**Kick-off: small running humanoid for event hire**

A rental firm wants a small, untethered, box-headed humanoid that runs in exhibition races and meets the public between heats. It goes out with casual staff, falls often, and comes back to a depot with hand tools and no robotics engineer. We plan 100 a year.

What they need:

- 25 driven axes, so that their existing motions run unchanged: one at the waist, two at the neck, five in each arm and six in each leg. No payload in the hands.
- Running on flat track in short, quick steps, about 2.5 a second, with ground forces up to 2.5 times body weight.
- No more than 15 kg, so that one person can lift it.
- Standing upright, it must fit a transport case of 900 x 400 x 300 mm inside.
- A handler running behind must be able to catch it with one hand. Allow 250 N.
- 24 V class electrics, to suit their bench supplies. Half an hour of mixed use on a charge, and a battery change within two minutes using one hand tool.
- A latching red stop, within reach from behind, that cuts power to every drive even if one switching device sticks.
- Dry halls and dusty outdoor tracks, up to 35 °C.
- The depot must be able to exchange any failed joint drive within an hour, and a damaged cable without opening a drive.
- A character that spectators recognise from the stands.

Cost aim: 9,000 euros for parts and assembly. At this volume we can't carry much tooling.

We have an assembly shop and a small machine room. Our regular suppliers mould plastics and rubber, cast, bend tube, print, cut sheet, turn, mill, weld, stamp, paint, anodise and populate circuit boards. Motors, gears, bearings and batteries can be bought from stock or to order.

The designer's answer:

**What a running step asks of the joints**

I start from an estimated 13 kg, which leaves 2 kg under the limit. A peak step is then 13 x 9.81 x 2.5 = 319 N on one foot.

The case limits the height. With a thigh of 165 mm, a shin of 170 and the ankle 56 above the ground, the hips stand at 391 mm. The crown comes to 778.

The knee is the first problem. Bent 40 degrees, it lies 57 mm off the line from hip to ankle. Standing on that leg, with about 11.2 kg above the knee, takes 11.2 x 9.81 x 0.057 = 6.3 N m. At the running peak, with the whole robot counted, it is 319 x 0.0573 = 18.3 N m. Each foot is loaded for about 31 % of the stride in half-sine pulses, so the rms is 18.3 x √(0.31 / 2) = 7.2 N m, or about 7.5 with the leg's swing.

Hip roll is worse. On one leg with the trunk upright it holds about 6.8 kg at 80 mm and the other leg's 3.1 kg at 160: roughly 10 N m standing, and 25 at 2.5 g. I come back to this in the check.

**One drive, repeated**

Buying 25 finished actuators is quick, but it is the largest item in the cost. Twenty-one joints on 100 robots make 2,100 drives a year, enough to justify our own housing round bought frameless motors, gear sets and bearings. The wrists and neck need only 3 N m peak and 400 units a year, so they use bought 35 mm actuators.

The leg module is 50 mm square and 50 long. Its motor gives 0.2 N m rated and 0.66 peak. Two planetary stages of 6:1 make 36:1, and at 84 % efficiency the joint gets 6 N m rated and 20 peak, and turns at 450 deg/s unloaded on 24 V. A crossed-roller bearing, 35 x 46 x 5, carries the output.

Six newton metres doesn't cover the knee. A larger module for all 13 leg and waist joints would add weight thirteen times over. Instead the knee has a longer version of the same module: a 12 mm stator stack for 7, a 55 mm case, and 9 N m rated. The output gears stay, and with them the 20 N m limit. The arm module is 44 mm square and gives 2 N m rated. An arm of about 1.3 kg held level, with its weight some 80 mm out, asks 1.0.

Each case is milled from 6061, with the bearing, gear and rotor seats cut in line from one side, so their alignment doesn't depend on turning the part over. Flanges are 7075 for the links' threads, and retainers because they clamp the output bearing. An O-ring in the flange's rim keeps track dust out. The driver board sits in the back of the module, reads both rotor and output, and sheds heat through pads into the rear cover.

**Legs meant to survive falls**

A link hung on one flange would put 319 N x 20.5 mm, about 6.5 N m, of tilting load on the output bearing at each step. Hip pitch has to bear 319 N x 35 mm, or 11 N m, as its two drives stand back to back; its bearing's rating is still to be set against that. Hip roll, knee, shoulder roll and elbow sit in forks: one plate on the flange, the other on a 688 idler bearing, with a bridge between them. The idler floats on its stub, so the fork's tolerances don't load the joint along its axis. Leg plates are 6 mm 7075; arm plates are 5 mm 6061, where loads are lower. All are milled, which suits these numbers and needs only jigs.

For the ankle I compare two layouts. Two modules at the joint itself would put 0.77 kg at 335 mm from the hip: 0.086 kg m² to swing. Set 60 and 111 mm below the knee, the same modules cost 0.049. I take the second. Each turns a 32 mm crank, and two rods run down to a heel bracket whose arm is 26 mm. Cranks that turn together pitch the foot; against each other they roll it. Because the heel arm is shorter than the cranks, they stay 29 degrees short of dead centre. The joint is a cross on 6 mm pins in plain bushes. The controller limits the ankle to 20 N m, so the full 319 N may land up to 63 mm ahead of it.

The shin is a milled channel over the fronts of the knee and ankle modules, with the ankle cable inside. The foot is a 4 mm laser-cut plate in a bought child's canvas shoe, cemented and laced over a printed filler. A moulded sole would need a tool; a worn shoe costs little to replace.

**A trunk to be caught by**

The torso frame is a box: milled base and top, two 7 mm side webs, and 3 mm laser-cut plates in front and behind. The front plate's dowels place every piece. The back plate is located on the base alone, so the two can't fight each other.

The grip is a 20 mm bar, 48 mm clear of the back. Its two 5 mm arms lie on the side webs, so a catch pulls on the frame and not on a cover. Each arm takes 125 N at 106 mm from its root: 13,250 N mm over 333 mm³, or 40 MPa.

Covers, battery tray and head are sintered from nylon powder. Moulds for these shapes would not pay at 100 a year. The head is a plain white box, 130 mm wide, with a dark face, two light eyes and two ears that break the outline.

**Power, stop and cables**

The pack is a bought 6S2P lithium pack, 21.6 V and 130 Wh. It slides in from behind, keyed by a rib, under a hatch held by two M4 screws. In a backward fall the hatch has to stop the pack; I estimate 1.4 kN over about 4 mm, still to be tested.

A relay and a soft start stand in series ahead of the motor bus. The stop button drops both, so either one cuts the drives. It has two normally closed contacts linked in series, because a single one that sticks would hold both on. A chopper burns the energy that the joints return and the pack can't take.

Each limb is one chain carrying 24 V and CAN FD from module to module. Cables through the joints would look cleaner, but the output encoder's spindle takes the axis, and a broken lead would mean opening a drive. I use outside loops on moulded plugs, each screwed to its module's case. The loops are wear parts.

**Building and mending it**

Assembly starts at the waist module, which gets the torso base and the pelvis top. The front pelvis frame places the hip modules and the rear one closes them in. The legs follow, then the torso frame with its boards, the cables and chest cover, the arms, the back cover, the battery and the head. Most joint modules are screwed on from outside; the waist's screws lie under the battery tray, those of shoulder pitch under the covers, and those of hip and arm yaw inside the forks. There are only three sizes to stock, with a plain or a stubbed rear cover, plus the bought actuator.

**Check against the brief**

- 25 axes, 24 V class: met, on a 21.6 V pack.
- Existing motions unchanged: not shown; the firm's angles and speeds have to be asked for and compared. Beyond 116 degrees of knee the toes lift to clear the upper crank, which may have to move.
- Running, knee: 18.3 N m against 20 peak, and about 7.5 rms against 9. Not yet shown: it holds only while the gait keeps the loaded knee within 40 degrees of bend, with 9 % in hand; at 45 degrees it would need 20.4. A robot of 14.2 kg would use up the 9 %, so this is to be checked at the weighed mass, with the larger hip drives in.
- Running, hip roll: missed with the trunk held level, at 25 N m against 20. Even standing takes 10 against 6 rated. The long module would give 9 rated and the same 20 peak, so it doesn't cure this. Leaning the trunk over the supporting leg would ease it, which is to be tested, but the firm's motions must run unchanged. So before release for racing, hip roll needs a larger module, good for 30 N m peak and 12 rated: a fifth above the load, as a wider case has no room inward and would set the legs further apart. It adds a fourth size to stock, and weight that eats into the knee's 9 %. Its motor, gears, case and fork have still to be worked out; the model has the leg module there.
- Running, still to be worked out: the other joints' torques, and every joint's speed under load at 2.5 steps a second.
- Falls: not shown. A backward fall lands on the grip; that blow, and those on the gears, have to be worked out and drop-tested.
- Mass: 13 kg estimated, to be weighed.
- Case: 805 mm to the ear tips, about 320 over the hip cables and 255 from toes to grip. Against 900 x 400 x 300, met with the elbows bent about 45 degrees; with straight arms the hands would meet the hip drives.
- Catching at 250 N: met for the handle's arms, at 40 MPa, or 80 if one arm takes it all; 7075-T6 yields at about 500. The waist's output bearing, which a pull straight back tilts with about 36 N m, is to be tested. So is the handler's reach at a run, since the grip is only 0.58 m above the ground.
- Half an hour: 130 Wh allows an average of 260 W; to be tested.
- Battery change and drive exchange times: to be tested. One 3 mm key opens the hatch.
- Stop: met for any one switching device that sticks. If it is the relay or the soft start, the other cuts the drives; if it is one of the button's two contacts, the second still drops both. With a single contact only the main rocker would be left, and that isn't the red stop. The button latches; reaching it at a run, 0.63 m up on the back, is to be tested. There are no brakes, so a stopped robot sinks to the ground. Its folding legs could trap a hand, so the drivers must short the motor windings when power drops, to let it down slowly. This is missed so far, and not in the model: how they hold the short without the bus has to be worked out, and whether the legs then fold slowly enough to pull a hand clear has to be tested. No robot goes out among people before this change is in and that test is passed.
- Dust, 35 °C and recognition from the stands: to be tested. The fan draws air over bare boards, so the inlet needs a filter and the covers' cable openings need seals, neither yet in the model.
- Cable exchange without opening a drive: met, since every limb cable plugs in from outside its modules. For the thigh, knee, shin and elbow cables a link has to come off first. The thigh loops, the right knee loop and the arm and head loops flex more tightly than their cables like, so each robot comes with a spare set of these. That leaves the fault open: before release they need wider loops or suppler cable, and a flex test.
- Cost: not costed; quotes must be set against the 9,000 euros. The shared module, the bought shoe, the laser-cut plates and the printed covers serve it. The cable plugs' seven shapes need moulds, still to be priced.

design.py (build123d, millimetres) builds the pieces and their assembly, and ends with product, the parts list, where each made piece names the folder of its shop programs. Its other words: bodies: what moves as one, the first standing still; joins: how the copies of a body hold; joints: a tree, each at 0 in the pose drawn; loops: pins that close a linkage; couples: gears, screws, belts and cables; order: each copy with the way it comes from, and how far; show: about six seconds of the product at work; yearly: how many are made in a year; spec: the ratings, loads, sizes and flows of such a product; drives: what moves each axis; tools: tool points with their payload; balances: it walks, flies, swims or balances; harnesses: wires and cables with their ends, holds and runs, cut to length. Part 1 of 4:

FILE: design.py
"""Small box-head running humanoid: 25 driven axes, square joint modules in milled forks, parallel ankles."""
import functools
import math
from collections import defaultdict
from dataclasses import dataclass, replace

from build123d import *


# ---- Skeleton: standing upright, from the middle of the hip axis; +x is the robot's left, -y its front
HIP_X, THIGH, SHIN, ANKLE_HEIGHT = 80, 165, 170, 56
WAIST_Z, SHOULDER_X, SHOULDER_Z, NECK_Z = 35, 117, 228, 324
UPPER_ARM, FOREARM = 112, 140
KNEE_Z, ANKLE_Z, ELBOW_Z = -THIGH, -THIGH - SHIN, SHOULDER_Z - UPPER_ARM
RANGES = {"waist": (-45, 45), "hip pitch": (-171, 126), "hip roll": (-22, 89), "hip yaw": (-59, 59), "knee": (0, 127),
          "ankle pitch": (-50, 20), "ankle roll": (-20, 20), "shoulder pitch": (-120, 120), "shoulder roll": (-10, 100),
          "arm yaw": (-90, 90), "elbow": (0, 120), "wrist": (-90, 90), "neck yaw": (-90, 90), "neck pitch": (-14, 14)}
# Each range is its axis's own; the controller also keeps limbs apart, and lifts the toes past 116 degrees of knee to clear the upper crank
LEAN = 3
STRIDE = {"neck pitch": 9, "left hip pitch": -46, "left knee": 93, "left ankle pitch": -41,
          "right hip pitch": -15, "right hip yaw": 10, "right knee": 40, "right ankle pitch": -28,
          "left shoulder pitch": 5, "left shoulder roll": 3, "left arm yaw": 3, "left elbow": 96,
          "right shoulder pitch": 2, "right shoulder roll": 2, "right arm yaw": 3, "right elbow": 97}
SIDES = {"left": 1, "right": -1}
X, Y, Z = Vector(1, 0, 0), Vector(0, 1, 0), Vector(0, 0, 1)
BOTH = (1, -1)

# ---- Threads and fits
PITCH = {2: 0.4, 2.5: 0.45, 3: 0.5, 4: 0.7, 5: 0.8, 6: 1}
CLEARANCE = {2: 2.4, 2.5: 2.9, 3: 3.4, 4: 4.5, 5: 5.5}
SUNK_HEAD = 2.24  # ISO 10642 head, in diameters
LEAD_IN, PRESS, SLIP, BOND = 0.3, 0.03, 0.02, 0.04
BEARING_PRESS, ROTOR_PRESS = 0.01, 0.02  # M7 seats; the rotor on its ground shaft
INSERT_D, INSERT_LENGTH = 4, 4
PIN_D, PIN_SEAT, PIN_HOLE, PIN_PROUD = 2.5, 2.48, 2.55, 3  # dowels are pressed into a plate, and slip into what it holds
PIN_DEPTH, PIN_SLOT = PIN_PROUD + 0.5, 1  # in a plate's edge the second dowel finds a slot, so much longer than wide


# ---- Joint modules: z = 0 is the flange's face, the case lies below it, and the sockets look along +y and -y
@dataclass(frozen=True)
class Module:
    name: str
    width: float
    length: float
    bolt_circle: float
    corner: float  # retainer and cover screws, from the axis each way
    mount: float  # side screws, from the middle of a face
    rows_y: tuple  # their depths on the faces with sockets
    rows_x: tuple  # and on the other two
    rated: float
    peak: float
    speed: float  # at 24 V
    bearing: tuple = ()  # bore and outside of the crossed-roller bearing
    sun_teeth: int = 0  # in both stages; each of the three planets has twice as many, the ring five times
    stages: tuple = ()  # output carrier, its planets, first carrier, its planets
    longer: float = 0  # by so much a long version's stator and case reach further back

    @property
    def half_fork(self):
        """From the flange to the middle of the limb, and of the side holes."""
        return (self.length - self.longer + IDLER_GAP) / 2

    @property
    def stack(self):
        return STACK + self.longer

    @property
    def rotor_bearings(self):
        return round((BULKHEAD_FRONT + self.longer - BEARING_Z) / ROTOR_BEARING[2])

    @property
    def bore(self):
        return self.bearing[1]

    @property
    def sun(self):
        return self.sun_teeth * GEAR_MODULE

    @property
    def ring(self):
        return self.sun * (STAGE_RATIO - 1)

    def back(self, height):
        return height - self.length

    def ahead(self, height):
        """What lies ahead of the stator keeps its distance from the flange in a long version."""
        return self.back(height + self.longer)


LEG = Module("Leg", 50, 50, 28, 20, 18, (15, 37), (20, 32), 6, 20, 450, (35, 46), 16, (2.5, 6.5, 1.5, 3.3))
# The knee carries the robot on one bent leg, so it is the leg module's long version, with a 40 x 12 stator; it grows toward the inside of the leg, clear of the upper rod
KNEE_LONGER = 5
KNEE = replace(LEG, name="Knee", length=LEG.length + KNEE_LONGER, longer=KNEE_LONGER, rated=9)
ARM = Module("Arm", 44, 45, 24, 17.5, 15.5, (15, 32), (), 2, 10, 340, (30, 41), 14, (2, 3.8, 1, 2))
SMALL = Module("Small", 35, 40, 21, 10.5, 11.5, (13, 27), (), 0.8, 3, 340)
CASE_CHAMFER, MOUNT_DEPTH, M2_DEPTH, CORNER_DEPTH = 3, 5.8, 4.7, 6.2
FLANGE_PROUD, RETAINER_T, CROSSED_W = 1, 3, 5
RETAINER_SEAT, NIP = 1, 0.1  # the retainer centres on the bearing's outer ring and clamps it; sealant fills the nip between it and the case
RETAINER_Z = -FLANGE_PROUD - RETAINER_T
CASE_FRONT, BEARING_FRONT = RETAINER_Z - NIP, RETAINER_Z + RETAINER_SEAT
GEAR_FRONT = BEARING_FRONT - CROSSED_W
# A greased NBR O-ring in the flange's rim runs in the retainer's bore, at 0.16 m/s at most: squeezed 15 %, its gland 77 % full
SEAL_CORD, SEAL_GLAND, SEAL_GROOVE, SEAL_Z, SEAL_PLAY, SEAL_LEAD_IN = 1, 0.85, 1.2, -1.7, 0.25, 0.6
PILOT_D, PILOT_H, DOWEL_D, DOWEL_PROUD = 14, 1.5, 3, 2.5
STAGE_RATIO, GEAR_MODULE, GEAR_GAP, CARRIER_HUB_D, CARRIER_HUB_TOP = 6, 0.5, 0.3, 9, -2
LUG_D, LUG_PROUD, LUG_ANGLE = 7, 1.5, 22.5  # four lugs key the ring gear, whose press fit fades as the case warms
PILOT_SEAT, HUB_SEAT_TOP = PILOT_H + 0.3, CARRIER_HUB_TOP + 0.2
DOWEL_SEAT, HUB_PLAY = 3.05, 0.3  # the carrier's three pins alone place the flange, and are bonded in it
DOWEL_HOLE = 3.1  # the pilot alone centres a link; the pins clock it and back up its screws
COVER_T, LAND_TOP, LAND_X, DRIVER_Z, DRIVER_T = 2.5, 7, 12, 8, 1  # heights over the module's back
HUB_END, BULKHEAD_BACK, BULKHEAD_FRONT = 15.7, 25, 26.7
THRUST_T, THRUST_BORE = 0.3, 9.4  # a plate under the ring gear shuts the rotor bearings in
DRIVER_EAR_D, DRIVER_EAR_ANGLE, DRIVER_HOLE = 5.2, 147, 2.2  # two screws hold the driver on its ledge
HUB_D, ROTOR_BEARING, SHAFT_BORE, SHAFT_END = 15, (5, 11, 5), 2.4, 13.2  # 685 bearings
BEARING_Z = BULKHEAD_FRONT - 2 * ROTOR_BEARING[2]
STACK_Z, STACK, END_TURN, SLOTS, AIR_GAP, BELL_Z = 16.5, 7, 1.2, 12, 0.3, 14
LEAD_ANGLE, LEAD_WAY_D, LEAD_PITCH, LEAD_D, LEAD_HOLE = 30, 8, 1.8, 0.8, 1.1  # the stator's three pins
SPINDLE_D, SPINDLE_END, SPINDLE_SEAT = 2, 12, -8
CUP_D, CUP_RIM, CUP_FLOOR, CUP_LENGTH = 5.7, 1.2, 0.8, 4  # a bronze cup centres the output's magnet on the spindle
NECK_BORE, NECK_PLAY = 3.6, 0.05  # its neck runs in the sun shaft's end as the spindle's second bearing
RING_MAGNET, DISC_MAGNET, PAD = (28, 20, 2.5), (4, 1.5), (6, 14)
# The ring has the motor's poles, so its chip reads the electrical angle: 55 mT there, against 1 mT from the output's disc; on the axis it has no field
POLES, ROTOR_CHIP_R = 14, RING_MAGNET[0] / 2 + 1
NOTCH_W, SOCKET_Z, SOCKET_MOUTH = 18.3, 5.4, 21.5
SOCKET, UPRIGHT_SOCKET_H = (16, 5.2, 13.1), 10  # AMASS XT30PW 2+2: width, height, and from its mouth to its pins; the bus board's XT30UPB
ANCHOR_X, ANCHOR_Y, ANCHOR_HOLE = 8.5, 10, 1  # its two soldered legs, ahead of the pins
ANCHOR_LAND, ANCHOR_RELIEF = 1.6, 1  # room in the case for the board round them, and for their solder
SOCKET_PINS = [(-5.5, 1.9), (-0.5, 1.9), (3.8, 0.9), (5.8, 0.9)]  # place and hole of minus, plus, CAN low and CAN high
NOSE, PLUG, PLUG_HEAD = (14.4, 3.8, 6), (18, 5.2, 10), (6, 5.8)  # moulded plug, and its head
SLANT = 55  # a slanted plug aims its cable out of a fork, past the plate
BOOTS, BOOT_TIP = {"Short boot": (5, 5.8), "Long boot": (14, 7)}, 5.6  # length and root of its soft bend relief; long where a leg's cable flexes
SHORT, LONG = BOOTS
BOOT_PITCH, BOOT_GROOVE = 2.5, (1, 0.3)  # the boot's ribs
LOCK_X, LOCK_T, LOCK_DEPTH, TERMINATOR_PROUD = 12.5, 2.5, 6.5, 3  # an ear, by which each plug is screwed to the case
LOCK_ROOM = LOCK_X + PLUG[1] / 2 + 0.5
WINDOW, WINDOW_ROW, WINDOW_DEPTH = (18, 8), 13, 1  # a recess in each side of the case
LAMP_AT, LAMP_WINDOW = (-10, 15.5), 2.8  # the driver's blue lamp
SMALL_CAP, SMALL_SEAM, SMALL_SCREW, SMALL_WINDOW = 4, 0.4, 13.2, (10, 5)  # the bought actuator's front cap, its seams and screws, and a recess in each side
FIN_COUNT, FIN_PITCH, FIN_GROOVE, FIN_DEPTH = 7, 4, 2.4, 0.8
IDLER, IDLER_GAP, IDLER_SEAT = (8, 16, 5), 2, 4  # 688 bearing
STUB_D, IDLER_FLOAT = 7.99, 0.3  # the idler floats on its stub and takes up the fork's tolerances


# ---- Forks and saddles
@dataclass(frozen=True)
class Fork:
    module: Module  # the one between its plates
    width: float
    thick: float
    reach: float  # from the axis to the far face of the bridge
    bridge: float
    screws: tuple


LEG_FORK = Fork(LEG, 48, 6, (THIGH - LEG.length) / 2, 8, (-11.5, 0, 11.5))
KNEE_FORK = replace(LEG_FORK, module=KNEE)
SHOULDER_FORK = Fork(ARM, 42, 5, 40, 8, (-9, 9))
ELBOW_FORK = Fork(ARM, 36, 5, 52, 8, (-7, 7))
REBATE, PLATE_EDGE, KNEE_BRIDGE_W, POCKET_R = 1, 0.8, 40, 3.5
RELIEF, RELIEF_DEPTH, RELIEF_R = (16, 33, 47), 7, 10  # in the hip plates' inner edge, for the whole inward roll
LIP_T, LIP_PLAY, LIP_PAST = 3, 0.04, 4.5
HIP_WEB, ARM_WEB, NECK_WEB = 4.5, 5, 8
# The bought actuator seats on one lip of the neck saddle; the other stands clear of the widest case, and a groove at its root lets its screws spring it in
SPRUNG_PLAY, LIP_GROOVE = 0.15, (4.5, 5.5)

# ---- Pelvis
PELVIS_W, PELVIS_T, FRAME_T, PELVIS_FLOOR_W, PELVIS_KNEE = 100, 7, 3, 64, -7
PELVIS_TOP_SCREWS, PELVIS_FLOOR_SCREWS = (-44, -22, 22, 44), (-24, 24)
PELVIS_TOP_DOWELS, PELVIS_FLOOR_DOWELS = (-33, 33), (-15, 15)
HIP_FACE = HIP_X - LEG.width / 2 - HIP_WEB

# ---- Shin, ankle and foot
UPPER_DROP, LOWER_DROP = 60, 111  # ankle modules under the knee
SHIN_T, SHIN_SKIN, SHIN_WALL, SHIN_PAST, SHIN_BOSS, SHIN_EDGE = 9, 2, 3.5, 24, 7, 2
CRANK, CRANK_T, CRANK_D, CRANK_TIP = 32, 5, 38, 13
ROD_T, ROD_LIP, ROD_W, ROD_EYE = 5, 1, 8, 22  # a lip on its inner side keeps the rod from sliding off its bearings
BALL_D, BALL_W, BALL_RING, SPACER_D, SPACER_T = 13, 9, 16, 8, 2  # GEG5C spherical bearing, which tilts 21 degrees
RACE_SEAT = 15.98
ROD_X = LEG.half_fork + CRANK_T + SPACER_T + BALL_W / 2
# The heel's arm is shorter than the cranks, which so stay 29 degrees short of dead centre; the rods lean out, and stand square at full roll
HEEL_Y, ROD_LEAN = 26, 2.5
HEEL_X = ROD_X + ROD_LEAN
HEEL_BAR, HEEL_T, HEEL_H, HEEL_STEM, HEEL_SCREW = 2 * (HEEL_X - SPACER_T) - BALL_W, 9, 9, 28, 9.5
PIVOT, PIVOT_FLANGE, BUSH_PLAY, BUSH_PRESS = (6, 8, 5), (12, 1), 0.04, 0.05  # flanged bush
PIVOT_SEAT, PITCH_PIN, ROLL_PIN = 5.98, 30, 14  # one pin is pressed through the cross, and two up to it
CROSS_X, CROSS_Y, CROSS_H, CROSS_PLAY = 11, 14, 14, PIVOT_FLANGE[1] + 0.1
CHEEK_T, CHEEK_R, FORK_BASE, FORK_LENGTH = 4, 9.5, 5, 46
INSOLE, FOOT_T, YOKE_SCREW = 16, 4, 7
YOKE_BACK, TIE_DROP = HEEL_Y - HEEL_T / 2, 19  # the heel bracket bears on the yoke's back, and a screw under the ankle ties the two
ROLL_STOP = math.radians(RANGES["ankle roll"][1] + 1)  # there the fork's cheek meets the yoke's floor
YOKE_FLOOR = round(-CHEEK_R * (1 / math.cos(ROLL_STOP) + math.tan(ROLL_STOP)), 1)
FOOT_TOP = INSOLE + FOOT_T - ANKLE_HEIGHT
SOLE_H, CANVAS = 21, 2
SOLE = (-118, 52, 33, 27)  # toe, heel, half widths at the ball and the heel
FOOT_INSET = 2 * CANVAS + 0.3  # the plate fills the sole
INSTEP_END, INSTEP_SCREWS = -32, [(0, -45), (0, -80)]
HEEL_TAB = (12, 16)
UPPER_ROWS = {21: (-116, 51, 31.5, 26), 29: (-110, 51, 30, 26), 36: (-86, 50, 27, 25), 44: (-54, 49, 24, 24), 52: (-28, 47, 21, 22)}
LACE_Y, LACE_X, LACE_W, EYELET_D = (-40, -50, -60, -70), 12, 3.5, 6
QUARTER, QUARTER_T = [(-78, 47), (-62, 30), (-28, 22), (12, 22), (6, 47)], 0.6  # the side panels, sewn over the vamp
FOXING_Z, FOXING_SEAM, BUMPER_Y = 16.5, (0.5, 1), -82  # the sole's band, its seam, and the end of its toe bumper
GUARD, GUARD_T, GUARD_RISE = (80, 122), 0.5, 22
GUARD_TAPE, GUARD_TAPE_T = (40, 50), 2

# ---- Hand
HAND_D, STEM_D, STEM_DISC, STEM_DISC_T, STUD = 30, 11, 30, 5, 10
HAND_FLAT = 13.5
STEM = FOREARM - ELBOW_FORK.reach - SMALL.length - HAND_FLAT

# ---- Torso: height, half width, half depth, half width of chest and back, half depth of the flanks
TORSO_ROWS = [(71, 62, 52, 48, 36), (92, 76, 66, 60, 48), (190, 88, 66, 64, 42), (257, 88, 66, 64, 42), (269, 70, 62, 58, 46), (273, 56, 48, 48, 40)]
WALL, SEAM, CHEST_Y = 2.5, 0.15, 66
BASE_Z, DECK_T, FRAME_W = WAIST_Z + LEG.length, 8, 104
NECK_FACE = NECK_Z - SMALL.width / 2 - NECK_WEB
DECK_Z = NECK_FACE - SMALL.length
FRAME_Y = ARM.width / 2 + FRAME_T
SHOULDER_FACE = SHOULDER_X - ARM.width / 2 - ARM_WEB
DECK_SCREWS, DECK_DOWELS = (-44, -30, 30, 44), (-37, 37)
WEB_X, WEB_T, WEB_SCREWS, WEB_DOWELS = 49, 7, (98, 130, 162, 192), (120, 178)  # side webs close the frame to a box
WEB_FACE = WEB_X + WEB_T / 2
WEB_WINDOWS = [(4, 119, 18, 32), (-6, 166, 14, 44)]  # middle, width and height
CHEST_POSTS = [(-12, 112), (-12, 199)]  # y and z in each flank
BACK_POSTS = [(s * x, z) for s in BOTH for x, z in ((58, 104), (73, SHOULDER_Z))]
POST_D, WELL_D, WELL_FLOOR = 11, 7, 5.5
BATTERY, BATTERY_Y, TRAY_PLAY = (78, 78, 60), -19, 0.6  # 6S2P of 18650 cells
KEY_X, KEY = 18.5, (4, 2.5)  # a groove between two rows of cells takes a rib of the tray
STRAP_X, STRAP, STRAP_T = -12, (15, 16.5, 20.5), 1  # a loop for one finger
TRAY_Z, TRAY_HEADS = BASE_Z + DECK_T, WALL - 0.6  # the screw heads stay clear of the pack
INSULATOR = (7.5, 0.5)  # a disc on each of them
TRAY_SCREWS = [(x, y) for x in (-33, 33) for y in (-8, 8)]
HATCH, HATCH_Z, HATCH_LAP, HATCH_T, HATCH_EAR = (96, 66), 127, 4, 2.5, 22
FOAM, FOAM_DROP, HATCH_SCREW = (70, 20), 7.5, 56
HATCH_POSTS = [(s * HATCH_SCREW, HATCH_Z - FOAM_DROP) for s in BOTH]  # its screws pass the cover and hold in the back plate
FOAM_T = CHEST_Y - BATTERY_Y - BATTERY[1]  # as squeezed
GRIP_D, GRIP_Y, GRIP_Z, HANDLE_T = 20, 124, 186, 5  # 48 mm of room for the hand, well under the switches
HANDLE_SCREWS = [(8, z) for z in (146, 166, GRIP_Z)]
FAN, FAN_T, FAN_HOLES, FAN_Z = 40, 10, 32, 234
ROCKER_AT, ROCKER_CUT, STOP_AT, STOP_D = (-36, 243), (19.2, 12.9), (36, 243), 16
BATTERY_SOCKET, TIE_X, TIE_HOLE = (32, 67, 46), 45, 4.5
SHOULDER_TIE = (76, 54, 246)  # on the back cover's bevel
NECK_WAY, LEG_WAY = (0, 36), (0, 38)  # cable openings in the back cover
SHOULDER_WAY, SHOULDER_SLOT, BEAD_D = (79, 28), 7, 4  # a slot with a beaded rim in each shoulder's slope, under the head's sweep
CARD, CARD_Z, BADGE, BADGE_Z, FILM = (136, 94), 117, (70, 86), 210, 0.5

# ---- Boards
BOARD_T, SPACER_H = 1.6, 7
BUS_BOARD, BUS_Z, BUS_HOLES = (96, 60), 130, (88, 52)
BUS_PORTS = {"left leg": ("J2", 27, -24, 1, 12), "right leg": ("J3", -27, -24, 2, 12), "waist": ("J4", 0, -24, 3, 5),  # socket, place, CAN bus, fuse
             "left arm": ("J5", 27, 24, 1, 5), "right arm": ("J6", -27, 24, 2, 5), "neck": ("J7", 0, 24, 3, 5)}
POWER_BOARD, POWER_Z, POWER_HOLES = (84, 62), 194, (76, 54)
COMPUTER, COMPUTER_Z, COMPUTER_HOLES, COMPUTER_HOLE = (85, 56), 216, (58, 49, -10), 2.75  # Raspberry Pi hole pattern, off centre, for M2.5
SENSOR, SENSOR_Z, SENSOR_HOLES = (36, 22, 10), 175, 28

# ---- Head, from the neck's pitch axis
HEAD_W, HEAD_FRONT, HEAD_BACK, HEAD_LOW, HEAD_TOP, HEAD_EDGE = 130, -84, 72, -31, 63, 1.5
FACE, FACE_Z, FACE_T, FACE_LEDGE = (96, 70), 15, 2, 4
EYE, EYE_X, EYE_DROP, EYE_T, EYE_PLAY = (19, 39), 22, 3, 5, 0.3
EAR = [(-34, 23), (64, 90), (98, 60), (48, -3), (14, -15)]
EAR_ROOT, EAR_TIP, EAR_PEGS, PEG_D = 8, 16, [(10, 25), (45, 40)], 5
HEAD_SCREWS = [(s * 57, z) for s in BOTH for z in (-22, 55)]
HEAD_PEGS, HEAD_PEG_Y, HEAD_PEG = [(s * 31, -22) for s in BOTH], -70, (6, 8)  # they hold the hood's front on the base's ribs
HEAD_SCREW_HOLE, HEAD_PEG_PLAY = 3.6, 0.6  # ISO 273 coarse, and as much room at the pegs, for the scatter of two prints
NECK_OPENING, NECK_OPENING_Y, HEAD_CHEEK_X, PRINT_PLAY = (56, 84), 10, 29, 0.4

UP = (Align.CENTER, Align.CENTER, Align.MIN)


# ======== Features that the pieces share; each works on the part that is being built
def rod(d, start, end, points=((0, 0),), mode=Mode.ADD):
    """Cylinders along z between two heights."""
    with Locations(*[(x, y, min(start, end)) for x, y in points]):
        Cylinder(d / 2, abs(end - start), align=UP, mode=mode)


def bore(d, start, end, points=((0, 0),)):
    rod(d, start, end, points, Mode.SUBTRACT)


def block(xs, ys, zs, mode=Mode.ADD):
    with Locations((sum(xs) / 2, sum(ys) / 2, sum(zs) / 2)):
        Box(*(abs(b - a) for a, b in (xs, ys, zs)), mode=mode)


def drill(points, into, d, depth, mode=Mode.SUBTRACT):
    with Locations(*[Plane(p, z_dir=into) for p in points]):
        Cylinder(d / 2, depth, align=UP, mode=mode)


def boss(points, toward, d, height):
    drill(points, toward, d, height, Mode.ADD)


def sink(points, into, wide, narrow):
    with Locations(*[Plane(p, z_dir=into) for p in points]):
        Cone(wide / 2, narrow / 2, (wide - narrow) / 2, align=UP, mode=Mode.SUBTRACT)


def seat(point, into, d, depth):
    """A bore with a lead-in."""
    drill([point], into, d, depth)
    sink([point], into, d + 2 * LEAD_IN, d)


def bearing_seat(bearing):
    return round(bearing[1] - BEARING_PRESS, 2)


def tap(points, into, d, depth):
    """Blind threads, drilled two pitches deeper."""
    drill(points, into, d, depth)
    drill(points, into, d - PITCH[d], depth + 2 * PITCH[d])


def dowel_holes(points, into):
    """Blind reamed holes, drilled a little deeper."""
    drill(points, into, PIN_HOLE, PIN_DEPTH)
    drill(points, into, PIN_D - 0.1, PIN_DEPTH + 0.7)
    sink(points, into, PIN_HOLE + 2 * LEAD_IN, PIN_HOLE)


def dowel_hole_and_slot(points, into):
    """The hole locates a piece; the slot points at it, and only clocks the piece."""
    hole, slot = map(Vector, points)
    dowel_holes([hole], into)
    mouth = Plane(slot, x_dir=hole - slot, z_dir=into)
    for width, depth, taper in ((PIN_HOLE, PIN_DEPTH, 0), (PIN_HOLE + 2 * LEAD_IN, LEAD_IN, 45)):
        with BuildSketch(mouth) as outline:
            SlotCenterToCenter(PIN_SLOT, width)
        extrude(outline.sketch, depth, taper=taper, mode=Mode.SUBTRACT)


def countersink(points, into, d, depth):
    drill(points, into, CLEARANCE[d], depth)
    sink(points, into, SUNK_HEAD * d, CLEARANCE[d])


def turned(*corners):
    """Revolves an outline of (diameter, z) about z."""
    with BuildSketch(Plane.XZ) as outline:
        Polygon(*[(d / 2, z) for d, z in corners], align=None)
    revolve(outline.sketch, Axis.Z)


def hex_socket(across, top, depth):
    with BuildSketch(Plane.XY.offset(top)) as outline:
        RegularPolygon(across / 2, 6, major_radius=False)
    extrude(outline.sketch, -depth, mode=Mode.SUBTRACT)


def polar(radius, count, start=0):
    return [(radius * math.cos(a), radius * math.sin(a)) for a in (math.radians(start + 360 * k / count) for k in range(count))]


def corners(x, y):
    return [(a * x, b * y) for a in BOTH for b in BOTH]


def at_height(points, z):
    return [(x, y, z) for x, y in points]


def bolts(m):
    return polar(m.bolt_circle / 2, 3 if m is SMALL else 6, 30)


def dowels(m):
    return polar(m.bolt_circle / 2, 1, 90) if m is SMALL else polar((m.sun + m.ring) / 4, 3)


def flange_face(m, thick):
    """What a link needs to sit on a module's flange at z = 0: pilot seat, dowel holes and screw holes."""
    seat((0, 0, 0), Z, PILOT_D, PILOT_SEAT)
    bore(DOWEL_HOLE, 0, thick, dowels(m))
    countersink(at_height(bolts(m), thick), -Z, 3, thick)


def side_holes(m, out):
    """The mouths of the four M3 threads in the side of a module that looks along out."""
    across, rows = (X, m.rows_y) if out.Y else (Y, m.rows_x)
    return [out * (m.width / 2) + across * (s * m.mount) - Z * row for s in BOTH for row in rows]


def side_dowels(m, out):
    """The mouths of the two dowel holes between them."""
    return [out * (m.width / 2) + out.cross(Z) * (s * m.mount) - Z * m.half_fork for s in BOTH]


def rear_dowels(m):
    return [(s * (m.corner - 4.8), s * (m.width / 2 - 2.7)) for s in BOTH]


def case_outline(m, z, inset=0):
    with BuildSketch(Plane.XY.offset(z)) as outline:
        Rectangle(m.width - 2 * inset, m.width - 2 * inset)
        chamfer(outline.vertices(), CASE_CHAMFER)
    return outline.sketch


def round_edges(part, d, z):
    return [e for e in part.edges().filter_by(GeomType.CIRCLE) if abs(e.radius - d / 2) < 1e-4 and abs(e.arc_center.Z - z) < 1e-4]


# ======== Joint modules
def motor_room(m):
    return m.width - 4


def ledge(m):
    return m.width - 2


def lead_way(m):
    return polar(motor_room(m) / 2 - 1, 1, LEAD_ANGLE)


def lead_pins(m):
    return [tuple(Vector(motor_room(m) / 2 + 0.6, k * LEAD_PITCH).rotate(Axis.Z, LEAD_ANGLE))[:2] for k in (-1, 0, 1)]


def driver_screws(m, further=0):
    return polar(motor_room(m) / 2 + 2.2 + further, 2, DRIVER_EAR_ANGLE)


def lugs(m):
    return polar((m.bore - 2 - LUG_D) / 2 + LUG_PROUD, 4, LUG_ANGLE)


def output_seat(m):
    return round(m.bore + SLIP, 2)


def seal_d(m):
    """The middle of the O-ring's cord."""
    return m.bearing[0] + 4


def seal_bore(m):
    return seal_d(m) + SEAL_GLAND


def jacking_threads(m):
    """One on each side of a retainer's screws; they lift it off its sealant."""
    x, y = rear_dowels(m)[0]
    return corners(x, y) + corners(y, x)


def socket_holes():
    """Place and size of the holes for both sockets' pins and anchor legs."""
    row = SOCKET_MOUTH - SOCKET[2]
    holes = [(x, row, d) for x, d in SOCKET_PINS] + [(s * ANCHOR_X, row + ANCHOR_Y, ANCHOR_HOLE) for s in BOTH]
    return [((-s * x, s * y), d) for x, y, d in holes for s in BOTH]


def anchor_land(inset=0):
    """Width, length and corner radius of what lies round the sockets' anchor legs."""
    reach = SOCKET_MOUTH - SOCKET[2] + ANCHOR_Y
    return 2 * (ANCHOR_X + ANCHOR_LAND - inset), 2 * (reach + ANCHOR_LAND - inset), 2.2 - inset


def driver_outline(m, z, inset=0):
    """A disc with ears for its screws, and corners under the sockets' anchor legs."""
    with BuildSketch(Plane.XY.offset(z)) as outline:
        Circle(ledge(m) / 2 - inset)
        RectangleRounded(*anchor_land(inset))
        with Locations(*driver_screws(m)):
            Circle(DRIVER_EAR_D / 2 - inset)
    return outline.sketch


def socket_depth(m):
    return socket_depth(ARM) if m is SMALL else m.width / 2 - SOCKET_MOUTH


def socket_mouth(m, s):
    return frame((0, s * (m.width / 2 - socket_depth(m)), m.back(SOCKET_Z)), Y * s, Z)


def lock_hole(m, out):
    """The mouth of the thread for a plug's screw."""
    return [out * (m.width / 2) + Z.cross(out) * LOCK_X + Z * m.back(SOCKET_Z)]


def side_windows(m, size):
    with BuildSketch(*[Plane(frame(out * (m.width / 2) - Z * WINDOW_ROW, out, Z)) for out in (Y, -Y, X, -X)]) as outline:
        RectangleRounded(*size, 1.7)
    extrude(outline.sketch, -WINDOW_DEPTH, mode=Mode.SUBTRACT)


def module_case(m):
    rear = m.back(COVER_T)
    with BuildPart() as case:
        extrude(case_outline(m, rear), CASE_FRONT - rear)
        seat((0, 0, CASE_FRONT), -Z, output_seat(m), CASE_FRONT - GEAR_FRONT)
        seat((0, 0, GEAR_FRONT), -Z, m.bore - 2, GEAR_FRONT - m.ahead(BULKHEAD_FRONT))
        bore(LUG_D + SLIP, CASE_FRONT, m.ahead(BULKHEAD_FRONT), lugs(m))
        bore(motor_room(m), rear, m.ahead(BULKHEAD_BACK))
        extrude(driver_outline(m, rear), DRIVER_Z + DRIVER_T - COVER_T, mode=Mode.SUBTRACT)
        with BuildSketch(Plane.XY.offset(m.back(DRIVER_Z + DRIVER_T))):
            RectangleRounded(*anchor_land())
        extrude(amount=ANCHOR_RELIEF, mode=Mode.SUBTRACT)
        bore(LEAD_WAY_D, rear, m.ahead(BULKHEAD_BACK), lead_way(m))
        tap(at_height(driver_screws(m), m.back(DRIVER_Z + DRIVER_T)), Z, 2, M2_DEPTH)
        block((-NOTCH_W / 2, NOTCH_W / 2), (-m.width, m.width), (rear, m.back(DRIVER_Z + DRIVER_T)), Mode.SUBTRACT)
        rod(HUB_D + 2, m.back(STACK_Z + m.stack), m.ahead(BULKHEAD_BACK))
        rod(HUB_D - BOND, m.back(HUB_END), m.ahead(BULKHEAD_BACK))
        chamfer(round_edges(case, HUB_D - BOND, m.back(HUB_END)), LEAD_IN)
        seat((0, 0, m.ahead(BULKHEAD_FRONT)), -Z, bearing_seat(ROTOR_BEARING), m.rotor_bearings * ROTOR_BEARING[2])
        bore(ROTOR_BEARING[1] - 2, m.back(HUB_END), m.ahead(BULKHEAD_FRONT))
        tap(at_height(corners(m.corner, m.corner), CASE_FRONT), -Z, 2.5, CORNER_DEPTH)
        tap(at_height(corners(m.corner, m.corner), rear), Z, 2.5, CORNER_DEPTH)
        for out in (Y, -Y, X, -X) if m.rows_x else (Y, -Y):
            tap(side_holes(m, out), -out, 3, MOUNT_DEPTH)
            dowel_holes(side_dowels(m, out), -out)
        dowel_holes(at_height(rear_dowels(m), rear), Z)
        for out in (Y, -Y):
            drill(lock_hole(m, out), -out, 2, LOCK_DEPTH)
        side_windows(m, WINDOW)
    return case.part


def module_retainer(m):
    with BuildPart() as retainer:
        extrude(case_outline(m, 0), RETAINER_T)
        seat((0, 0, 0), Z, output_seat(m), RETAINER_SEAT)
        bore(seal_bore(m), 0, RETAINER_T)
        sink([Z * RETAINER_SEAT], Z, seal_bore(m) + 2 * SEAL_LEAD_IN, seal_bore(m))  # it also clears the bearing's inner ring
        countersink(at_height(corners(m.corner, m.corner), RETAINER_T), -Z, 2.5, RETAINER_T)
        bore(2.5, 0, RETAINER_T, jacking_threads(m))
    return retainer.part


def flange_outline(m):
    """Diameter and height of each corner, from the pilot to the journal's end."""
    head, journal, pilot, end = seal_bore(m) - SEAL_PLAY, m.bearing[0] - SLIP, PILOT_D - SLIP, GEAR_FRONT + NIP
    return [(pilot - 2 * LEAD_IN, PILOT_H), (pilot, PILOT_H - LEAD_IN), (pilot, 0), (head - 2 * LEAD_IN, 0), (head, -LEAD_IN), (head, BEARING_FRONT),
            (journal, BEARING_FRONT), (journal, end + LEAD_IN), (journal - 2 * LEAD_IN, end)]


def module_flange(m):
    outline = flange_outline(m)
    end = outline[-1][1]
    with BuildPart() as flange:
        turned((0, PILOT_H), *outline, (0, end))
        with BuildSketch(Plane.XY.offset(SEAL_Z)):
            Circle(seal_bore(m) / 2)
            Circle((seal_d(m) - SEAL_GLAND) / 2, mode=Mode.SUBTRACT)
        extrude(amount=SEAL_GROOVE / 2, both=True, mode=Mode.SUBTRACT)
        seat((0, 0, end), Z, CARRIER_HUB_D, HUB_SEAT_TOP - end)
        countersink([(0, 0, PILOT_H)], -Z, 4, PILOT_H - end)
        bore(3, 0, end, bolts(m))
        bore(DOWEL_SEAT, 0, end, dowels(m))
    return flange.part


def make_output_seal(m):
    with BuildPart() as seal:
        Torus(seal_d(m) / 2, SEAL_CORD / 2)
    return seal.part


def cup_outline():
    """Diameter and height of each corner, from the neck's end to the rim."""
    neck = NECK_BORE - NECK_PLAY
    return [(neck - 0.4, CUP_LENGTH), (neck, CUP_LENGTH - 0.2), (neck, CUP_FLOOR), (CUP_D, CUP_FLOOR), (CUP_D, -CUP_RIM)]


def make_magnet_cup():
    """z = 0 is the spindle's end, and the floor under the magnet. A weak retaining compound holds it, so it draws off with its magnet when the gears are opened."""
    with BuildPart() as cup:
        turned((0, CUP_LENGTH), *cup_outline(), (0, -CUP_RIM))
        seat((0, 0, CUP_LENGTH), -Z, SPINDLE_D + SLIP, CUP_LENGTH)
        seat((0, 0, -CUP_RIM), Z, DISC_MAGNET[0] + BOND, CUP_RIM)
    return cup.part


def module_cover(m, stub):
    """z = 0 is the module's back. Two lands centre it in the case and cool the driver."""
    with BuildPart() as cover:
        rod(ledge(m) - 0.06, COVER_T, LAND_TOP)
        chamfer(round_edges(cover, ledge(m) - 0.06, LAND_TOP), LEAD_IN)
        block((-LAND_X, LAND_X), (-m.width, m.width), (COVER_T, LAND_TOP), Mode.SUBTRACT)
        bore(DRIVER_EAR_D + 6, COVER_T, LAND_TOP, driver_screws(m, 3))
        extrude(case_outline(m, 0), COVER_T)
        countersink(at_height(corners(m.corner, m.corner), 0), Z, 2.5, COVER_T)
        bore(LAMP_WINDOW, 0, COVER_T, [LAMP_AT])
        bore(CLEARANCE[PIN_D], 0, COVER_T, rear_dowels(m))
        if stub:
            tip = IDLER_FLOAT - IDLER_GAP - IDLER_SEAT
            rod(IDLER[0] + 2, 0, tip + IDLER[2])
            rod(STUB_D, 0, tip)
            chamfer(round_edges(cover, STUB_D, tip), LEAD_IN)
        else:
            with BuildSketch():
                with GridLocations(1, FIN_PITCH, 1, FIN_COUNT):
                    SlotOverall(m.width - 20, FIN_GROOVE)
            extrude(amount=FIN_DEPTH, mode=Mode.SUBTRACT)
    return cover.part


def module_driver(m):
    with BuildPart() as board:
        extrude(driver_outline(m, 0, 0.15), DRIVER_T)
        rod(LEAD_WAY_D - 0.3, 0, DRIVER_T, lead_way(m))
        bore(DRIVER_HOLE, 0, DRIVER_T, driver_screws(m))
        bore(LEAD_HOLE, 0, DRIVER_T, lead_pins(m))
        for at, d in socket_holes():
            bore(d, 0, DRIVER_T, [at])
    return board.part


def nose(mouth=Plane.XY, mode=Mode.ADD):
    """What goes into a socket, keyed by two cut corners. z runs out of the mouth, y toward the module's flange."""
    with BuildSketch(mouth) as outline:
        Rectangle(NOSE[0], NOSE[1] + (PRESS if mode == Mode.ADD else 0))
        chamfer(outline.vertices().group_by(Axis.X)[0], 1.2)
    extrude(outline.sketch, -NOSE[2], mode=mode)


def make_module_socket():
    width, height, length = SOCKET
    with BuildPart() as socket:
        block((-width / 2, width / 2), (-height / 2, height / 2), (-length - 2, 0))
        for x, d in SOCKET_PINS:
            boss([(x, height / 2, -length)], Y, d - 0.1, DRIVER_T + 0.5)
        with Locations((0, height / 2, ANCHOR_Y - length)):
            Box(2 * ANCHOR_X + ANCHOR_HOLE, 1.5, 2, align=(Align.CENTER, Align.MAX, Align.CENTER))
        boss([(s * ANCHOR_X, height / 2, ANCHOR_Y - length) for s in BOTH], Y, ANCHOR_HOLE - 0.2, DRIVER_T + 0.5)
        nose(mode=Mode.SUBTRACT)
    return socket.part


def boot(side, slant):
    """Where the bend relief leaves a plug: straight out (0), toward the flange (1) or away from it (-1); a slant turns it across the case."""
    return Plane((0, side * PLUG_HEAD[0], PLUG[2] - PLUG_HEAD[1] / 2), z_dir=Y.rotate(Axis.Z, slant) * side) if side else Plane.XY.offset(PLUG[2])


def plug_body(m, height):
    """It fills the case's notch, and its ear lies on the case's side."""
    Box(*PLUG[:2], height, align=UP)
    with BuildSketch(Plane.XY.offset(socket_depth(m))) as ear:
        with Locations((LOCK_X / 2, 0)):
            SlotCenterToCenter(LOCK_X, PLUG[1])
    extrude(ear.sketch, LOCK_T)
    bore(DRIVER_HOLE, 0, PLUG[2], [(LOCK_X, 0)])
    nose()


def make_terminator(m):
    with BuildPart() as plug:
        plug_body(m, socket_depth(m) + TERMINATOR_PROUD)
    return plug.part


def make_socket_cap():
    """Shuts the spare socket behind the shin; it lies flush, as the thigh folds against that face."""
    with BuildPart() as cap:
        Box(*PLUG[:2], socket_depth(LEG), align=UP)
        nose()
    return cap.part


def make_plug(m, side, slant):
    with BuildPart() as plug:
        plug_body(m, PLUG[2])
        if slant:
            with BuildSketch(Plane.XY.offset(PLUG[2])):
                with Locations(Pos(0, PLUG_HEAD[0]) * Rot(0, 0, slant)):
                    Rectangle(BOOTS[LONG][1], PLUG[0], align=(Align.CENTER, Align.MAX))
                Rectangle(PLUG[0], PLUG[0], align=(Align.CENTER, Align.MIN), mode=Mode.INTERSECT)
            extrude(amount=-PLUG_HEAD[1])
        elif side:
            with BuildSketch(Plane.XY.offset(PLUG[2])):
                with Locations(Pos(0, side * PLUG[1] / 2) * Rot(0, 0, 90 - 90 * side)):
                    Trapezoid(PLUG[0], PLUG_HEAD[0] - PLUG[1] / 2, 35, align=(Align.CENTER, Align.MIN))
            extrude(amount=-PLUG_HEAD[1])
    return plug.part


def make_boot(length, root):
    """Soft TPU, moulded onto plug and jacket. It takes the cable's pull, and its taper and grooves spread the bend."""
    with BuildPart() as relief:
        Cone(root / 2, BOOT_TIP / 2, length, align=UP)
        for z in (BOOT_PITCH * k for k in range(1, int(length / BOOT_PITCH))):
            with BuildSketch(Plane.XY.offset(z)):
                Circle(root)
                Circle((root + (BOOT_TIP - root) * z / length) / 2 - BOOT_GROOVE[1], mode=Mode.SUBTRACT)
            extrude(amount=BOOT_GROOVE[0], mode=Mode.SUBTRACT)
    return relief.part


def make_leg_case(): return module_case(LEG)
def make_knee_case(): return module_case(KNEE)
def make_arm_case(): return module_case(ARM)
def make_leg_retainer(): return module_retainer(LEG)
def make_arm_retainer(): return module_retainer(ARM)
def make_leg_flange(): return module_flange(LEG)
def make_arm_flange(): return module_flange(ARM)
def make_leg_cover(): return module_cover(LEG, False)
def make_arm_cover(): return module_cover(ARM, False)
def make_leg_stub_cover(): return module_cover(LEG, True)
def make_arm_stub_cover(): return module_cover(ARM, True)
def make_leg_driver(): return module_driver(LEG)
def make_arm_driver(): return module_driver(ARM)
def make_leg_thrust_plate(): return make_ring(THRUST_BORE, LEG.bore - 2.3, THRUST_T)
def make_arm_thrust_plate(): return make_ring(THRUST_BORE, ARM.bore - 2.3, THRUST_T)


def make_ring(inside, outside, width):
    with BuildPart() as ring:
        rod(outside, 0, width)
        if inside:
            bore(inside, 0, width)
    return ring.part


def make_output_ring(m, outer):
    middle = sum(m.bearing) / 2
    return make_ring(middle + 0.05, m.bore, CROSSED_W) if outer else make_ring(m.bearing[0], middle - 0.05, CROSSED_W)


def make_stator(m):
    """Twelve wound teeth. A moulded post keys it in the case's lead way, and leads three pointed pins round the rotor to the driver."""
    d, low, high = motor_room(m) - 6, m.back(STACK_Z), m.back(STACK_Z + m.stack)
    coil = d / 2 - 1.5 - (HUB_D / 2 + 2.5)
    with BuildPart() as stator:
        with BuildSketch(Plane.XY.offset(low)):
            Circle(d / 2)
            with PolarLocations(d / 2, SLOTS, 180 / SLOTS):
                Rectangle(2 * coil, 1, mode=Mode.SUBTRACT)
            Circle(HUB_D / 2, mode=Mode.SUBTRACT)
        extrude(amount=m.stack)
        with BuildSketch(Plane.XY.offset(low - END_TURN)):
            with PolarLocations(d / 2 - 1.5 - coil / 2, SLOTS):
                Rectangle(coil, 4)
        extrude(amount=m.stack + 2 * END_TURN)
        with BuildSketch(Plane.XY.offset(high + END_TURN)):
            with PolarLocations(d / 2 + 1, 1, LEAD_ANGLE):
                Rectangle(6.4, 2 * LEAD_PITCH + 1.2)
        extrude(amount=-0.7)
        with BuildSketch(Plane.XY.offset(high + END_TURN)):
            with Locations(*lead_way(m)):
                Circle(LEAD_WAY_D / 2 - 0.05)
            Circle(motor_room(m) / 2 - 0.1, mode=Mode.SUBTRACT)
        extrude(amount=m.back(DRIVER_Z + DRIVER_T + 1.5) - high - END_TURN)
        rod(LEAD_D, m.back(DRIVER_Z), high, lead_pins(m))
        with Locations(*at_height(lead_pins(m), m.back(DRIVER_Z - 0.5))):
            Cone(0.1, LEAD_D / 2, 0.5, align=UP)
    return stator.part


def make_rotor(m):
    """Steel bell with its magnet ring."""
    outside, inside, rim, disc = motor_room(m) - 1, motor_room(m) - 6 + 2 * AIR_GAP, m.back(STACK_Z + m.stack), m.back(BELL_Z)
    shaft, hub, pilot, end = ROTOR_BEARING[0] - ROTOR_PRESS, ROTOR_BEARING[0] + 3, RING_MAGNET[1] - BOND, m.back(SHAFT_END)
    with BuildPart() as rotor:
        turned((shaft, end), (hub, end), (hub, disc - 0.5), (pilot, disc - 0.5), (pilot, disc), (outside, disc), (outside, rim), (inside, rim), (inside, rim - m.stack),
               (outside - 2, rim - m.stack), (outside - 2, disc + 1), (shaft + 1.6, disc + 1), (shaft + 1.6, m.back(BEARING_Z)), (shaft, m.back(BEARING_Z)))
    return rotor.part


def gear_levels(m):
    """Top and bottom of the output carrier, its planets, the first carrier and its planets."""
    top, levels = GEAR_FRONT, []
    for width in m.stages:
        levels.append((top, top - width))
        top -= width + GEAR_GAP
    return levels


def make_ring_gear(m):
    ends = GEAR_FRONT - GEAR_GAP, m.ahead(BULKHEAD_FRONT + THRUST_T)
    with BuildPart() as ring:
        rod(m.bore - 2 + PRESS, *ends)
        rod(LUG_D, *ends, lugs(m))
        bore(m.ring, 0, -m.length)
    return ring.part


def make_output_carrier(m):
    plate, planets = gear_levels(m)[:2]
    with BuildPart() as carrier:
        rod(m.bearing[0] + 3, *plate)
        rod(CARRIER_HUB_D - HUB_PLAY, GEAR_FRONT, CARRIER_HUB_TOP)
        rod(DOWEL_D, planets[1], DOWEL_PROUD, dowels(m))
        rod((m.ring - m.sun) / 2 - 0.1, *planets, dowels(m))
        bore(4, CARRIER_HUB_TOP, SPINDLE_SEAT + 0.4)
        bore(SPINDLE_D - SLIP, SPINDLE_SEAT, plate[1])
    return carrier.part


def make_first_carrier(m):
    _, sun, plate, planets = gear_levels(m)
    pins = polar((m.sun + m.ring) / 4, 3, 60)
    with BuildPart() as carrier:
        rod(m.ring - 6, *plate)
        rod(m.sun, sun[0], plate[0])
        rod(DOWEL_D, plate[1], planets[1], pins)
        rod((m.ring - m.sun) / 2 - 0.1, *planets, pins)
        bore(SHAFT_BORE, 0, -m.length)
    return carrier.part


def make_sun_shaft(m):
    top, low = gear_levels(m)[3]
    shaft, collar, end = ROTOR_BEARING[0], m.ahead(BULKHEAD_FRONT), m.back(SHAFT_END)
    with BuildPart() as sun:
        turned((SHAFT_BORE, top), (m.sun, top), (m.sun, low), (shaft + 1.6, low), (shaft + 1.6, collar), (shaft, collar),
               (shaft, end), (SHAFT_BORE, end))
        bore(NECK_BORE, end, m.back(SPINDLE_END + CUP_LENGTH + 0.4))
    return sun.part


def make_gap_pad():
    with BuildPart() as pad:
        Box(*PAD, DRIVER_Z - LAND_TOP, align=UP)
    return pad.part


def make_small_case():
    m = SMALL
    with BuildPart() as case:
        extrude(case_outline(m, -m.length), m.length - FLANGE_PROUD)
        bore(28.1, 0, GEAR_FRONT)
        for z in (-SMALL_CAP, m.back(COVER_T - 1)):
            extrude(case_outline(m, z) - case_outline(m, z, SMALL_SEAM), SMALL_SEAM, mode=Mode.SUBTRACT)
        with BuildSketch(Plane.XY.offset(-FLANGE_PROUD)):
            with Locations(*corners(SMALL_SCREW, SMALL_SCREW)):
                Circle(2.2)
                Circle(1.9, mode=Mode.SUBTRACT)
                RegularPolygon(0.75, 6, major_radius=False)
        extrude(amount=-1, mode=Mode.SUBTRACT)
        side_windows(m, SMALL_WINDOW)
        drill(at_height(corners(m.corner, m.corner), -m.length), Z, 2.5, 9)
        for out in (Y, -Y):
            drill(side_holes(m, out), -out, 3, MOUNT_DEPTH)
            with Locations(out * (m.width / 2) + Z * m.back(SOCKET_Z)):
                Box(NOTCH_W, 2 * socket_depth(m), SOCKET[1] + 0.8, mode=Mode.SUBTRACT)
            drill(lock_hole(m, out), -out, 2, M2_DEPTH)
            nose(Plane(socket_mouth(m, out.Y)), Mode.SUBTRACT)
    return case.part

def make_small_output():
    with BuildPart() as output:
        rod(28, 0, GEAR_FRONT)
        rod(PILOT_D - SLIP, 0, PILOT_H)
        rod(DOWEL_D, 0, DOWEL_PROUD, dowels(SMALL))
        bore(3, 0, -7, bolts(SMALL))
    return output.part


# ======== Forks and saddles
def fork_plate(f, driven, relieved=0):
    """The joint's axis is z, the inner face z = 0, and the bridge lies toward +y."""
    half = f.width / 2
    with BuildPart() as plate:
        with BuildSketch() as outline:
            Circle(half)
            Rectangle(f.width, f.reach, align=(Align.CENTER, Align.MIN))
            if relieved:
                notch = [(relieved * (half - depth), y) for depth, y in zip((0, RELIEF_DEPTH, 0), RELIEF)]
                Polygon(*notch[::-relieved], align=None, mode=Mode.SUBTRACT)
                fillet([v for v in outline.vertices() if 1 < v.Y < f.reach - 1], RELIEF_R)
        extrude(amount=f.thick)
        chamfer([e for e in plate.edges().group_by(Axis.Z)[-1] if e.center().Y < f.reach - 1], PLATE_EDGE)
        block((-half, half), (f.reach - f.bridge, f.reach), (0, REBATE), Mode.SUBTRACT)
        near, far = f.module.bolt_circle / 2 + 8, f.reach - f.bridge - 4
        if far - near > 4 * POCKET_R:
            with BuildSketch():
                with Locations((0, (near + far) / 2)):
                    RectangleRounded(f.width - (20 if relieved else 10), far - near, POCKET_R)
            extrude(amount=f.thick / 2, mode=Mode.SUBTRACT)
        countersink([(x, bridge_screw(f), f.thick) for x in f.screws], -Z, 3, f.thick)
        if driven:
            flange_face(f.module, f.thick)
        else:
            seat((0, 0, 0), Z, bearing_seat(IDLER), IDLER_SEAT)
            bore(IDLER[1] - 3, 0, IDLER_SEAT + 0.2)
    return plate.part


def bridge_screw(f):
    return f.reach - f.bridge / 2


def bridge_blank(f, width):
    """z = 0 bears on the next module; the plates are screwed to its ends. Over a long module the end toward +x, the idler plate's, is longer."""
    half = f.module.half_fork + REBATE
    ends = (half + f.module.longer, -half)
    block(ends, (-width / 2, width / 2), (0, f.bridge))
    for s, x in zip(BOTH, ends):
        tap([(x, y, f.reach - bridge_screw(f)) for y in f.screws], X * -s, 3, 6.8)


def rear_pins(m, across):
    """A module's rear dowels as the link on its back has them; across, if its sockets look along the link's x."""
    return [(y, x) if across else (-x, y) for x, y in rear_dowels(m)]


def rear_face(m, thick, across=False):
    """Holes for the four screws that hold a module by its back, and for the two dowels that take its torque."""
    countersink(at_height(corners(m.corner, m.corner), thick), -Z, 2.5, thick)
    bore(m.width - 22, 0, thick)
    if m is not SMALL:
        bore(PIN_SEAT, 0, thick, rear_pins(m, across))


def rear_bridge(f, carried):
    with BuildPart() as bridge:
        bridge_blank(f, f.width)
        rear_face(carried, f.bridge, across=True)
    return bridge.part


def make_knee_bridge():
    with BuildPart() as bridge:
        bridge_blank(KNEE_FORK, KNEE_BRIDGE_W)
        flange_face(LEG, KNEE_FORK.bridge)
    return bridge.part


def saddle_face(m):
    """How far the flange of the module in a saddle stands from its middle."""
    return m.length / 2 if m is SMALL else m.half_fork


def lip_holes(m, web, s):
    return [(saddle_face(m) - row, s * (m.width / 2 + LIP_T), web + m.width / 2 - m.mount) for row in m.rows_y]


def saddle(m, web):
    """Sits on one flange at z = 0, and holds the next module, whose flange looks along +x, between two lips."""
    half, top = m.width / 2, web + m.width / 2 - m.mount + LIP_PAST
    near, far = (-half, half + SPRUNG_PLAY) if m is SMALL else (-half - LIP_PLAY / 2, half + LIP_PLAY / 2)
    with BuildPart() as part:
        with BuildSketch():
            RectangleRounded(m.width - 6, m.width + 2 * LIP_T, 2)
        extrude(amount=top)
        block((-half, half), (near, far), (web, top), Mode.SUBTRACT)
        if m is SMALL:
            block((-half, half), (far - LIP_GROOVE[0], far), (web - LIP_GROOVE[1], web), Mode.SUBTRACT)
        block((-half, saddle_face(m) + m.back(DRIVER_Z) + 0.4), (-m.width, m.width), (web + half - LOCK_ROOM, m.width), Mode.SUBTRACT)  # room for the plugs
        flange_face(m, web)
        for s in BOTH:
            countersink(lip_holes(m, web, s), Y * -s, 3, LIP_T)
    return part.part


def make_left_hip_drive_plate(): return fork_plate(LEG_FORK, True, 1)
def make_left_hip_idler_plate(): return fork_plate(LEG_FORK, False, -1)
def make_right_hip_drive_plate(): return fork_plate(LEG_FORK, True, -1)
def make_right_hip_idler_plate(): return fork_plate(LEG_FORK, False, 1)
def make_knee_drive_plate(): return fork_plate(KNEE_FORK, True)
def make_knee_idler_plate(): return fork_plate(KNEE_FORK, False)
def make_shoulder_drive_plate(): return fork_plate(SHOULDER_FORK, True)
def make_shoulder_idler_plate(): return fork_plate(SHOULDER_FORK, False)
def make_elbow_drive_plate(): return fork_plate(ELBOW_FORK, True)
def make_elbow_idler_plate(): return fork_plate(ELBOW_FORK, False)
def make_hip_bridge(): return rear_bridge(LEG_FORK, LEG)
def make_shoulder_bridge(): return rear_bridge(SHOULDER_FORK, ARM)
def make_elbow_bridge(): return rear_bridge(ELBOW_FORK, SMALL)
def make_hip_saddle(): return saddle(LEG, HIP_WEB)
def make_arm_saddle(): return saddle(ARM, ARM_WEB)
def make_neck_saddle(): return saddle(SMALL, NECK_WEB)


# ======== Pelvis
EDGE_SCREW = 3.7  # from a plate's edge to a countersunk M3


def pelvis_plate(width, screws, pins):
    Box(width, LEG.width, PELVIS_T, align=UP)
    for s in BOTH:
        tap([(x, s * LEG.width / 2, EDGE_SCREW) for x in screws], Y * -s, 3, MOUNT_DEPTH)
        dowel_hole_and_slot([(x, s * LEG.width / 2, EDGE_SCREW) for x in pins], Y * -s)


def make_pelvis_top():
    with BuildPart() as top:
        pelvis_plate(PELVIS_W, PELVIS_TOP_SCREWS, PELVIS_TOP_DOWELS)
        flange_face(LEG, PELVIS_T)
        with BuildSketch():
            with GridLocations(72, 1, 2, 1):
                RectangleRounded(16, 28, POCKET_R + 2)
        extrude(amount=PELVIS_T, mode=Mode.SUBTRACT)
    return top.part


def make_pelvis_floor():
    with BuildPart() as floor:
        pelvis_plate(PELVIS_FLOOR_W, PELVIS_FLOOR_SCREWS, PELVIS_FLOOR_DOWELS)
        with BuildSketch():
            RectangleRounded(44, 28, POCKET_R + 2)
        extrude(amount=PELVIS_T, mode=Mode.SUBTRACT)
    return floor.part


def edge_mount(screws, pins, z):
    """A mount is the screws and the dowels by which a plate holds one piece."""
    return [(x, z) for x in screws], [(x, z) for x in pins]


def side_mount(m, face, z):
    """That of a module whose flange looks outward along x, at face."""
    inward = -math.copysign(1, face)
    return ([(face + inward * row, z + s * m.mount) for row in m.rows_y for s in BOTH],
            [(face + inward * m.half_fork, z + s * m.mount) for s in BOTH])


def screws_of(mounts):
    return [p for screws, _ in mounts.values() for p in screws]


def dowels_of(mounts):
    return [p for _, pins in mounts.values() for p in pins]


PELVIS_MOUNTS = {"top": edge_mount(PELVIS_TOP_SCREWS, PELVIS_TOP_DOWELS, WAIST_Z - EDGE_SCREW),
                 "floor": edge_mount(PELVIS_FLOOR_SCREWS, PELVIS_FLOOR_DOWELS, EDGE_SCREW - WAIST_Z),
                 **{side: side_mount(LEG, s * HIP_FACE, 0) for side, s in SIDES.items()}}


def make_pelvis_frame():
    side = [(PELVIS_FLOOR_W / 2, -WAIST_Z), (PELVIS_W / 2, PELVIS_KNEE), (PELVIS_W / 2, WAIST_Z)]
    with BuildPart() as plate:
        with BuildSketch() as outline:
            Polygon(*side, *[(-x, y) for x, y in side[::-1]], align=None)
            fillet(outline.vertices(), 2)
            RectangleRounded(PELVIS_W - 16, PLUG[0] + 5, 3, mode=Mode.SUBTRACT)
            RectangleRounded(2 * (HIP_FACE + LEG.back(DRIVER_Z)) + 1, 2 * LOCK_ROOM, 2, mode=Mode.SUBTRACT)
            with GridLocations(1, LEG.width + 1, 1, 2):
                SlotOverall(52, 4.5, mode=Mode.SUBTRACT)
        extrude(amount=FRAME_T)
        countersink(at_height(screws_of(PELVIS_MOUNTS), FRAME_T), -Z, 3, FRAME_T)
        bore(PIN_SEAT, 0, FRAME_T, dowels_of(PELVIS_MOUNTS))
    return plate.part


# ======== Shin, ankle and foot
def shin_screws():
    ankle = corners(LEG.half_fork - LEG.rows_y[0], LEG.mount)
    return corners(LEG.half_fork - LEG.rows_x[0], LEG.mount) + [(x, y - drop) for drop in (UPPER_DROP, LOWER_DROP) for x, y in ankle]


SHIN_DOWELS = [(0, y) for y in (LEG.mount, -LEG.mount, LEG.mount - UPPER_DROP, -LEG.mount - LOWER_DROP)]


def make_shin():
    """A channel over the fronts of three modules, with the ankle's leads inside. The knee is at y = 0, the open side z = 0."""
    length = LOWER_DROP + 2 * SHIN_PAST
    with BuildPart() as shin:
        with BuildSketch():
            with Locations((0, -LOWER_DROP / 2)):
                RectangleRounded(LEG.length, length, 5)
        extrude(amount=SHIN_T)
        chamfer(shin.edges().group_by(Axis.Z)[-1], SHIN_EDGE)
        with BuildSketch():
            with Locations((0, -LOWER_DROP / 2)):
                RectangleRounded(LEG.length - 2 * SHIN_WALL, LOWER_DROP + 2 * LEG.mount - SHIN_BOSS, POCKET_R)
            with Locations(*shin_screws()[4:]):
                Circle(SHIN_BOSS / 2, mode=Mode.SUBTRACT)
            with GridLocations(1, 2 * LEG.mount, 1, 2):
                SlotCenterToCenter(2 * shin_screws()[0][0], SHIN_BOSS, mode=Mode.SUBTRACT)
            with Locations(SHIN_DOWELS[2]):
                SlotCenterToCenter(2 * shin_screws()[4][0], SHIN_BOSS, mode=Mode.SUBTRACT)
            with Locations(*[(s * (LEG.length / 2 - SHIN_WALL - POCKET_R), -LOWER_DROP) for s in BOTH]):
                SlotOverall(2 * LOCK_ROOM + 2, 2 * POCKET_R, rotation=90)
        extrude(amount=SHIN_T - SHIN_SKIN, mode=Mode.SUBTRACT)
        countersink(at_height(shin_screws(), SHIN_T), -Z, 3, SHIN_T)
        bore(PIN_SEAT, 0, SHIN_T, SHIN_DOWELS)
    return shin.part


def make_crank():
    with BuildPart() as crank:
        extrude(two_rounds(0, CRANK, CRANK_D / 2, CRANK_TIP / 2), CRANK_T)
        flange_face(LEG, CRANK_T)
        bore(5, 0, CRANK_T, [(0, CRANK)])
    return crank.part


def two_rounds(y0, y1, r0, r1):
    """Two circles on the y axis and their tangents."""
    sine = (r0 - r1) / (y1 - y0)
    cosine = math.sqrt(1 - sine ** 2)
    a, b = (r0 * cosine, y0 + r0 * sine), (r1 * cosine, y1 + r1 * sine)
    with BuildSketch() as outline:
        with BuildLine():
            Line(a, b)
            ThreePointArc(b, (0, y1 + r1), (-b[0], b[1]))
            Line((-b[0], b[1]), (-a[0], a[1]))
            ThreePointArc((-a[0], a[1]), (0, y0 - r0), a)
        make_face()
    return outline.sketch


def ankle_rod(length):
    with BuildPart() as link:
        with BuildSketch() as outline:
            Rectangle(ROD_W, length, align=(Align.CENTER, Align.MIN))
            with Locations((0, 0), (0, length)):
                Circle(ROD_EYE / 2)
            fillet([v for v in outline.vertices() if abs(abs(v.X) - ROD_W / 2) < 1e-4], 12)
        extrude(amount=ROD_LIP + ROD_T)
        for y in (0, length):
            seat((0, y, ROD_LIP + ROD_T), -Z, RACE_SEAT, ROD_T)
            bore(BALL_D + 1, 0, ROD_LIP, [(0, y)])
    return link.part


def make_long_rod(): return ankle_rod(SHIN - UPPER_DROP)
def make_short_rod(): return ankle_rod(SHIN - LOWER_DROP)
def make_ball_spacer(): return make_ring(5.1, SPACER_D, SPACER_T)


def make_rod_ball():
    with BuildPart() as ball:
        Sphere(BALL_D / 2)
        Box(BALL_D, BALL_D, BALL_W, mode=Mode.INTERSECT)
        bore(5.02, -BALL_W, BALL_W)
    return ball.part


def make_rod_race():
    with BuildPart() as race:
        Cylinder(BALL_RING / 2, ROD_T)
        Sphere(BALL_D / 2 + SLIP, mode=Mode.SUBTRACT)
    return race.part
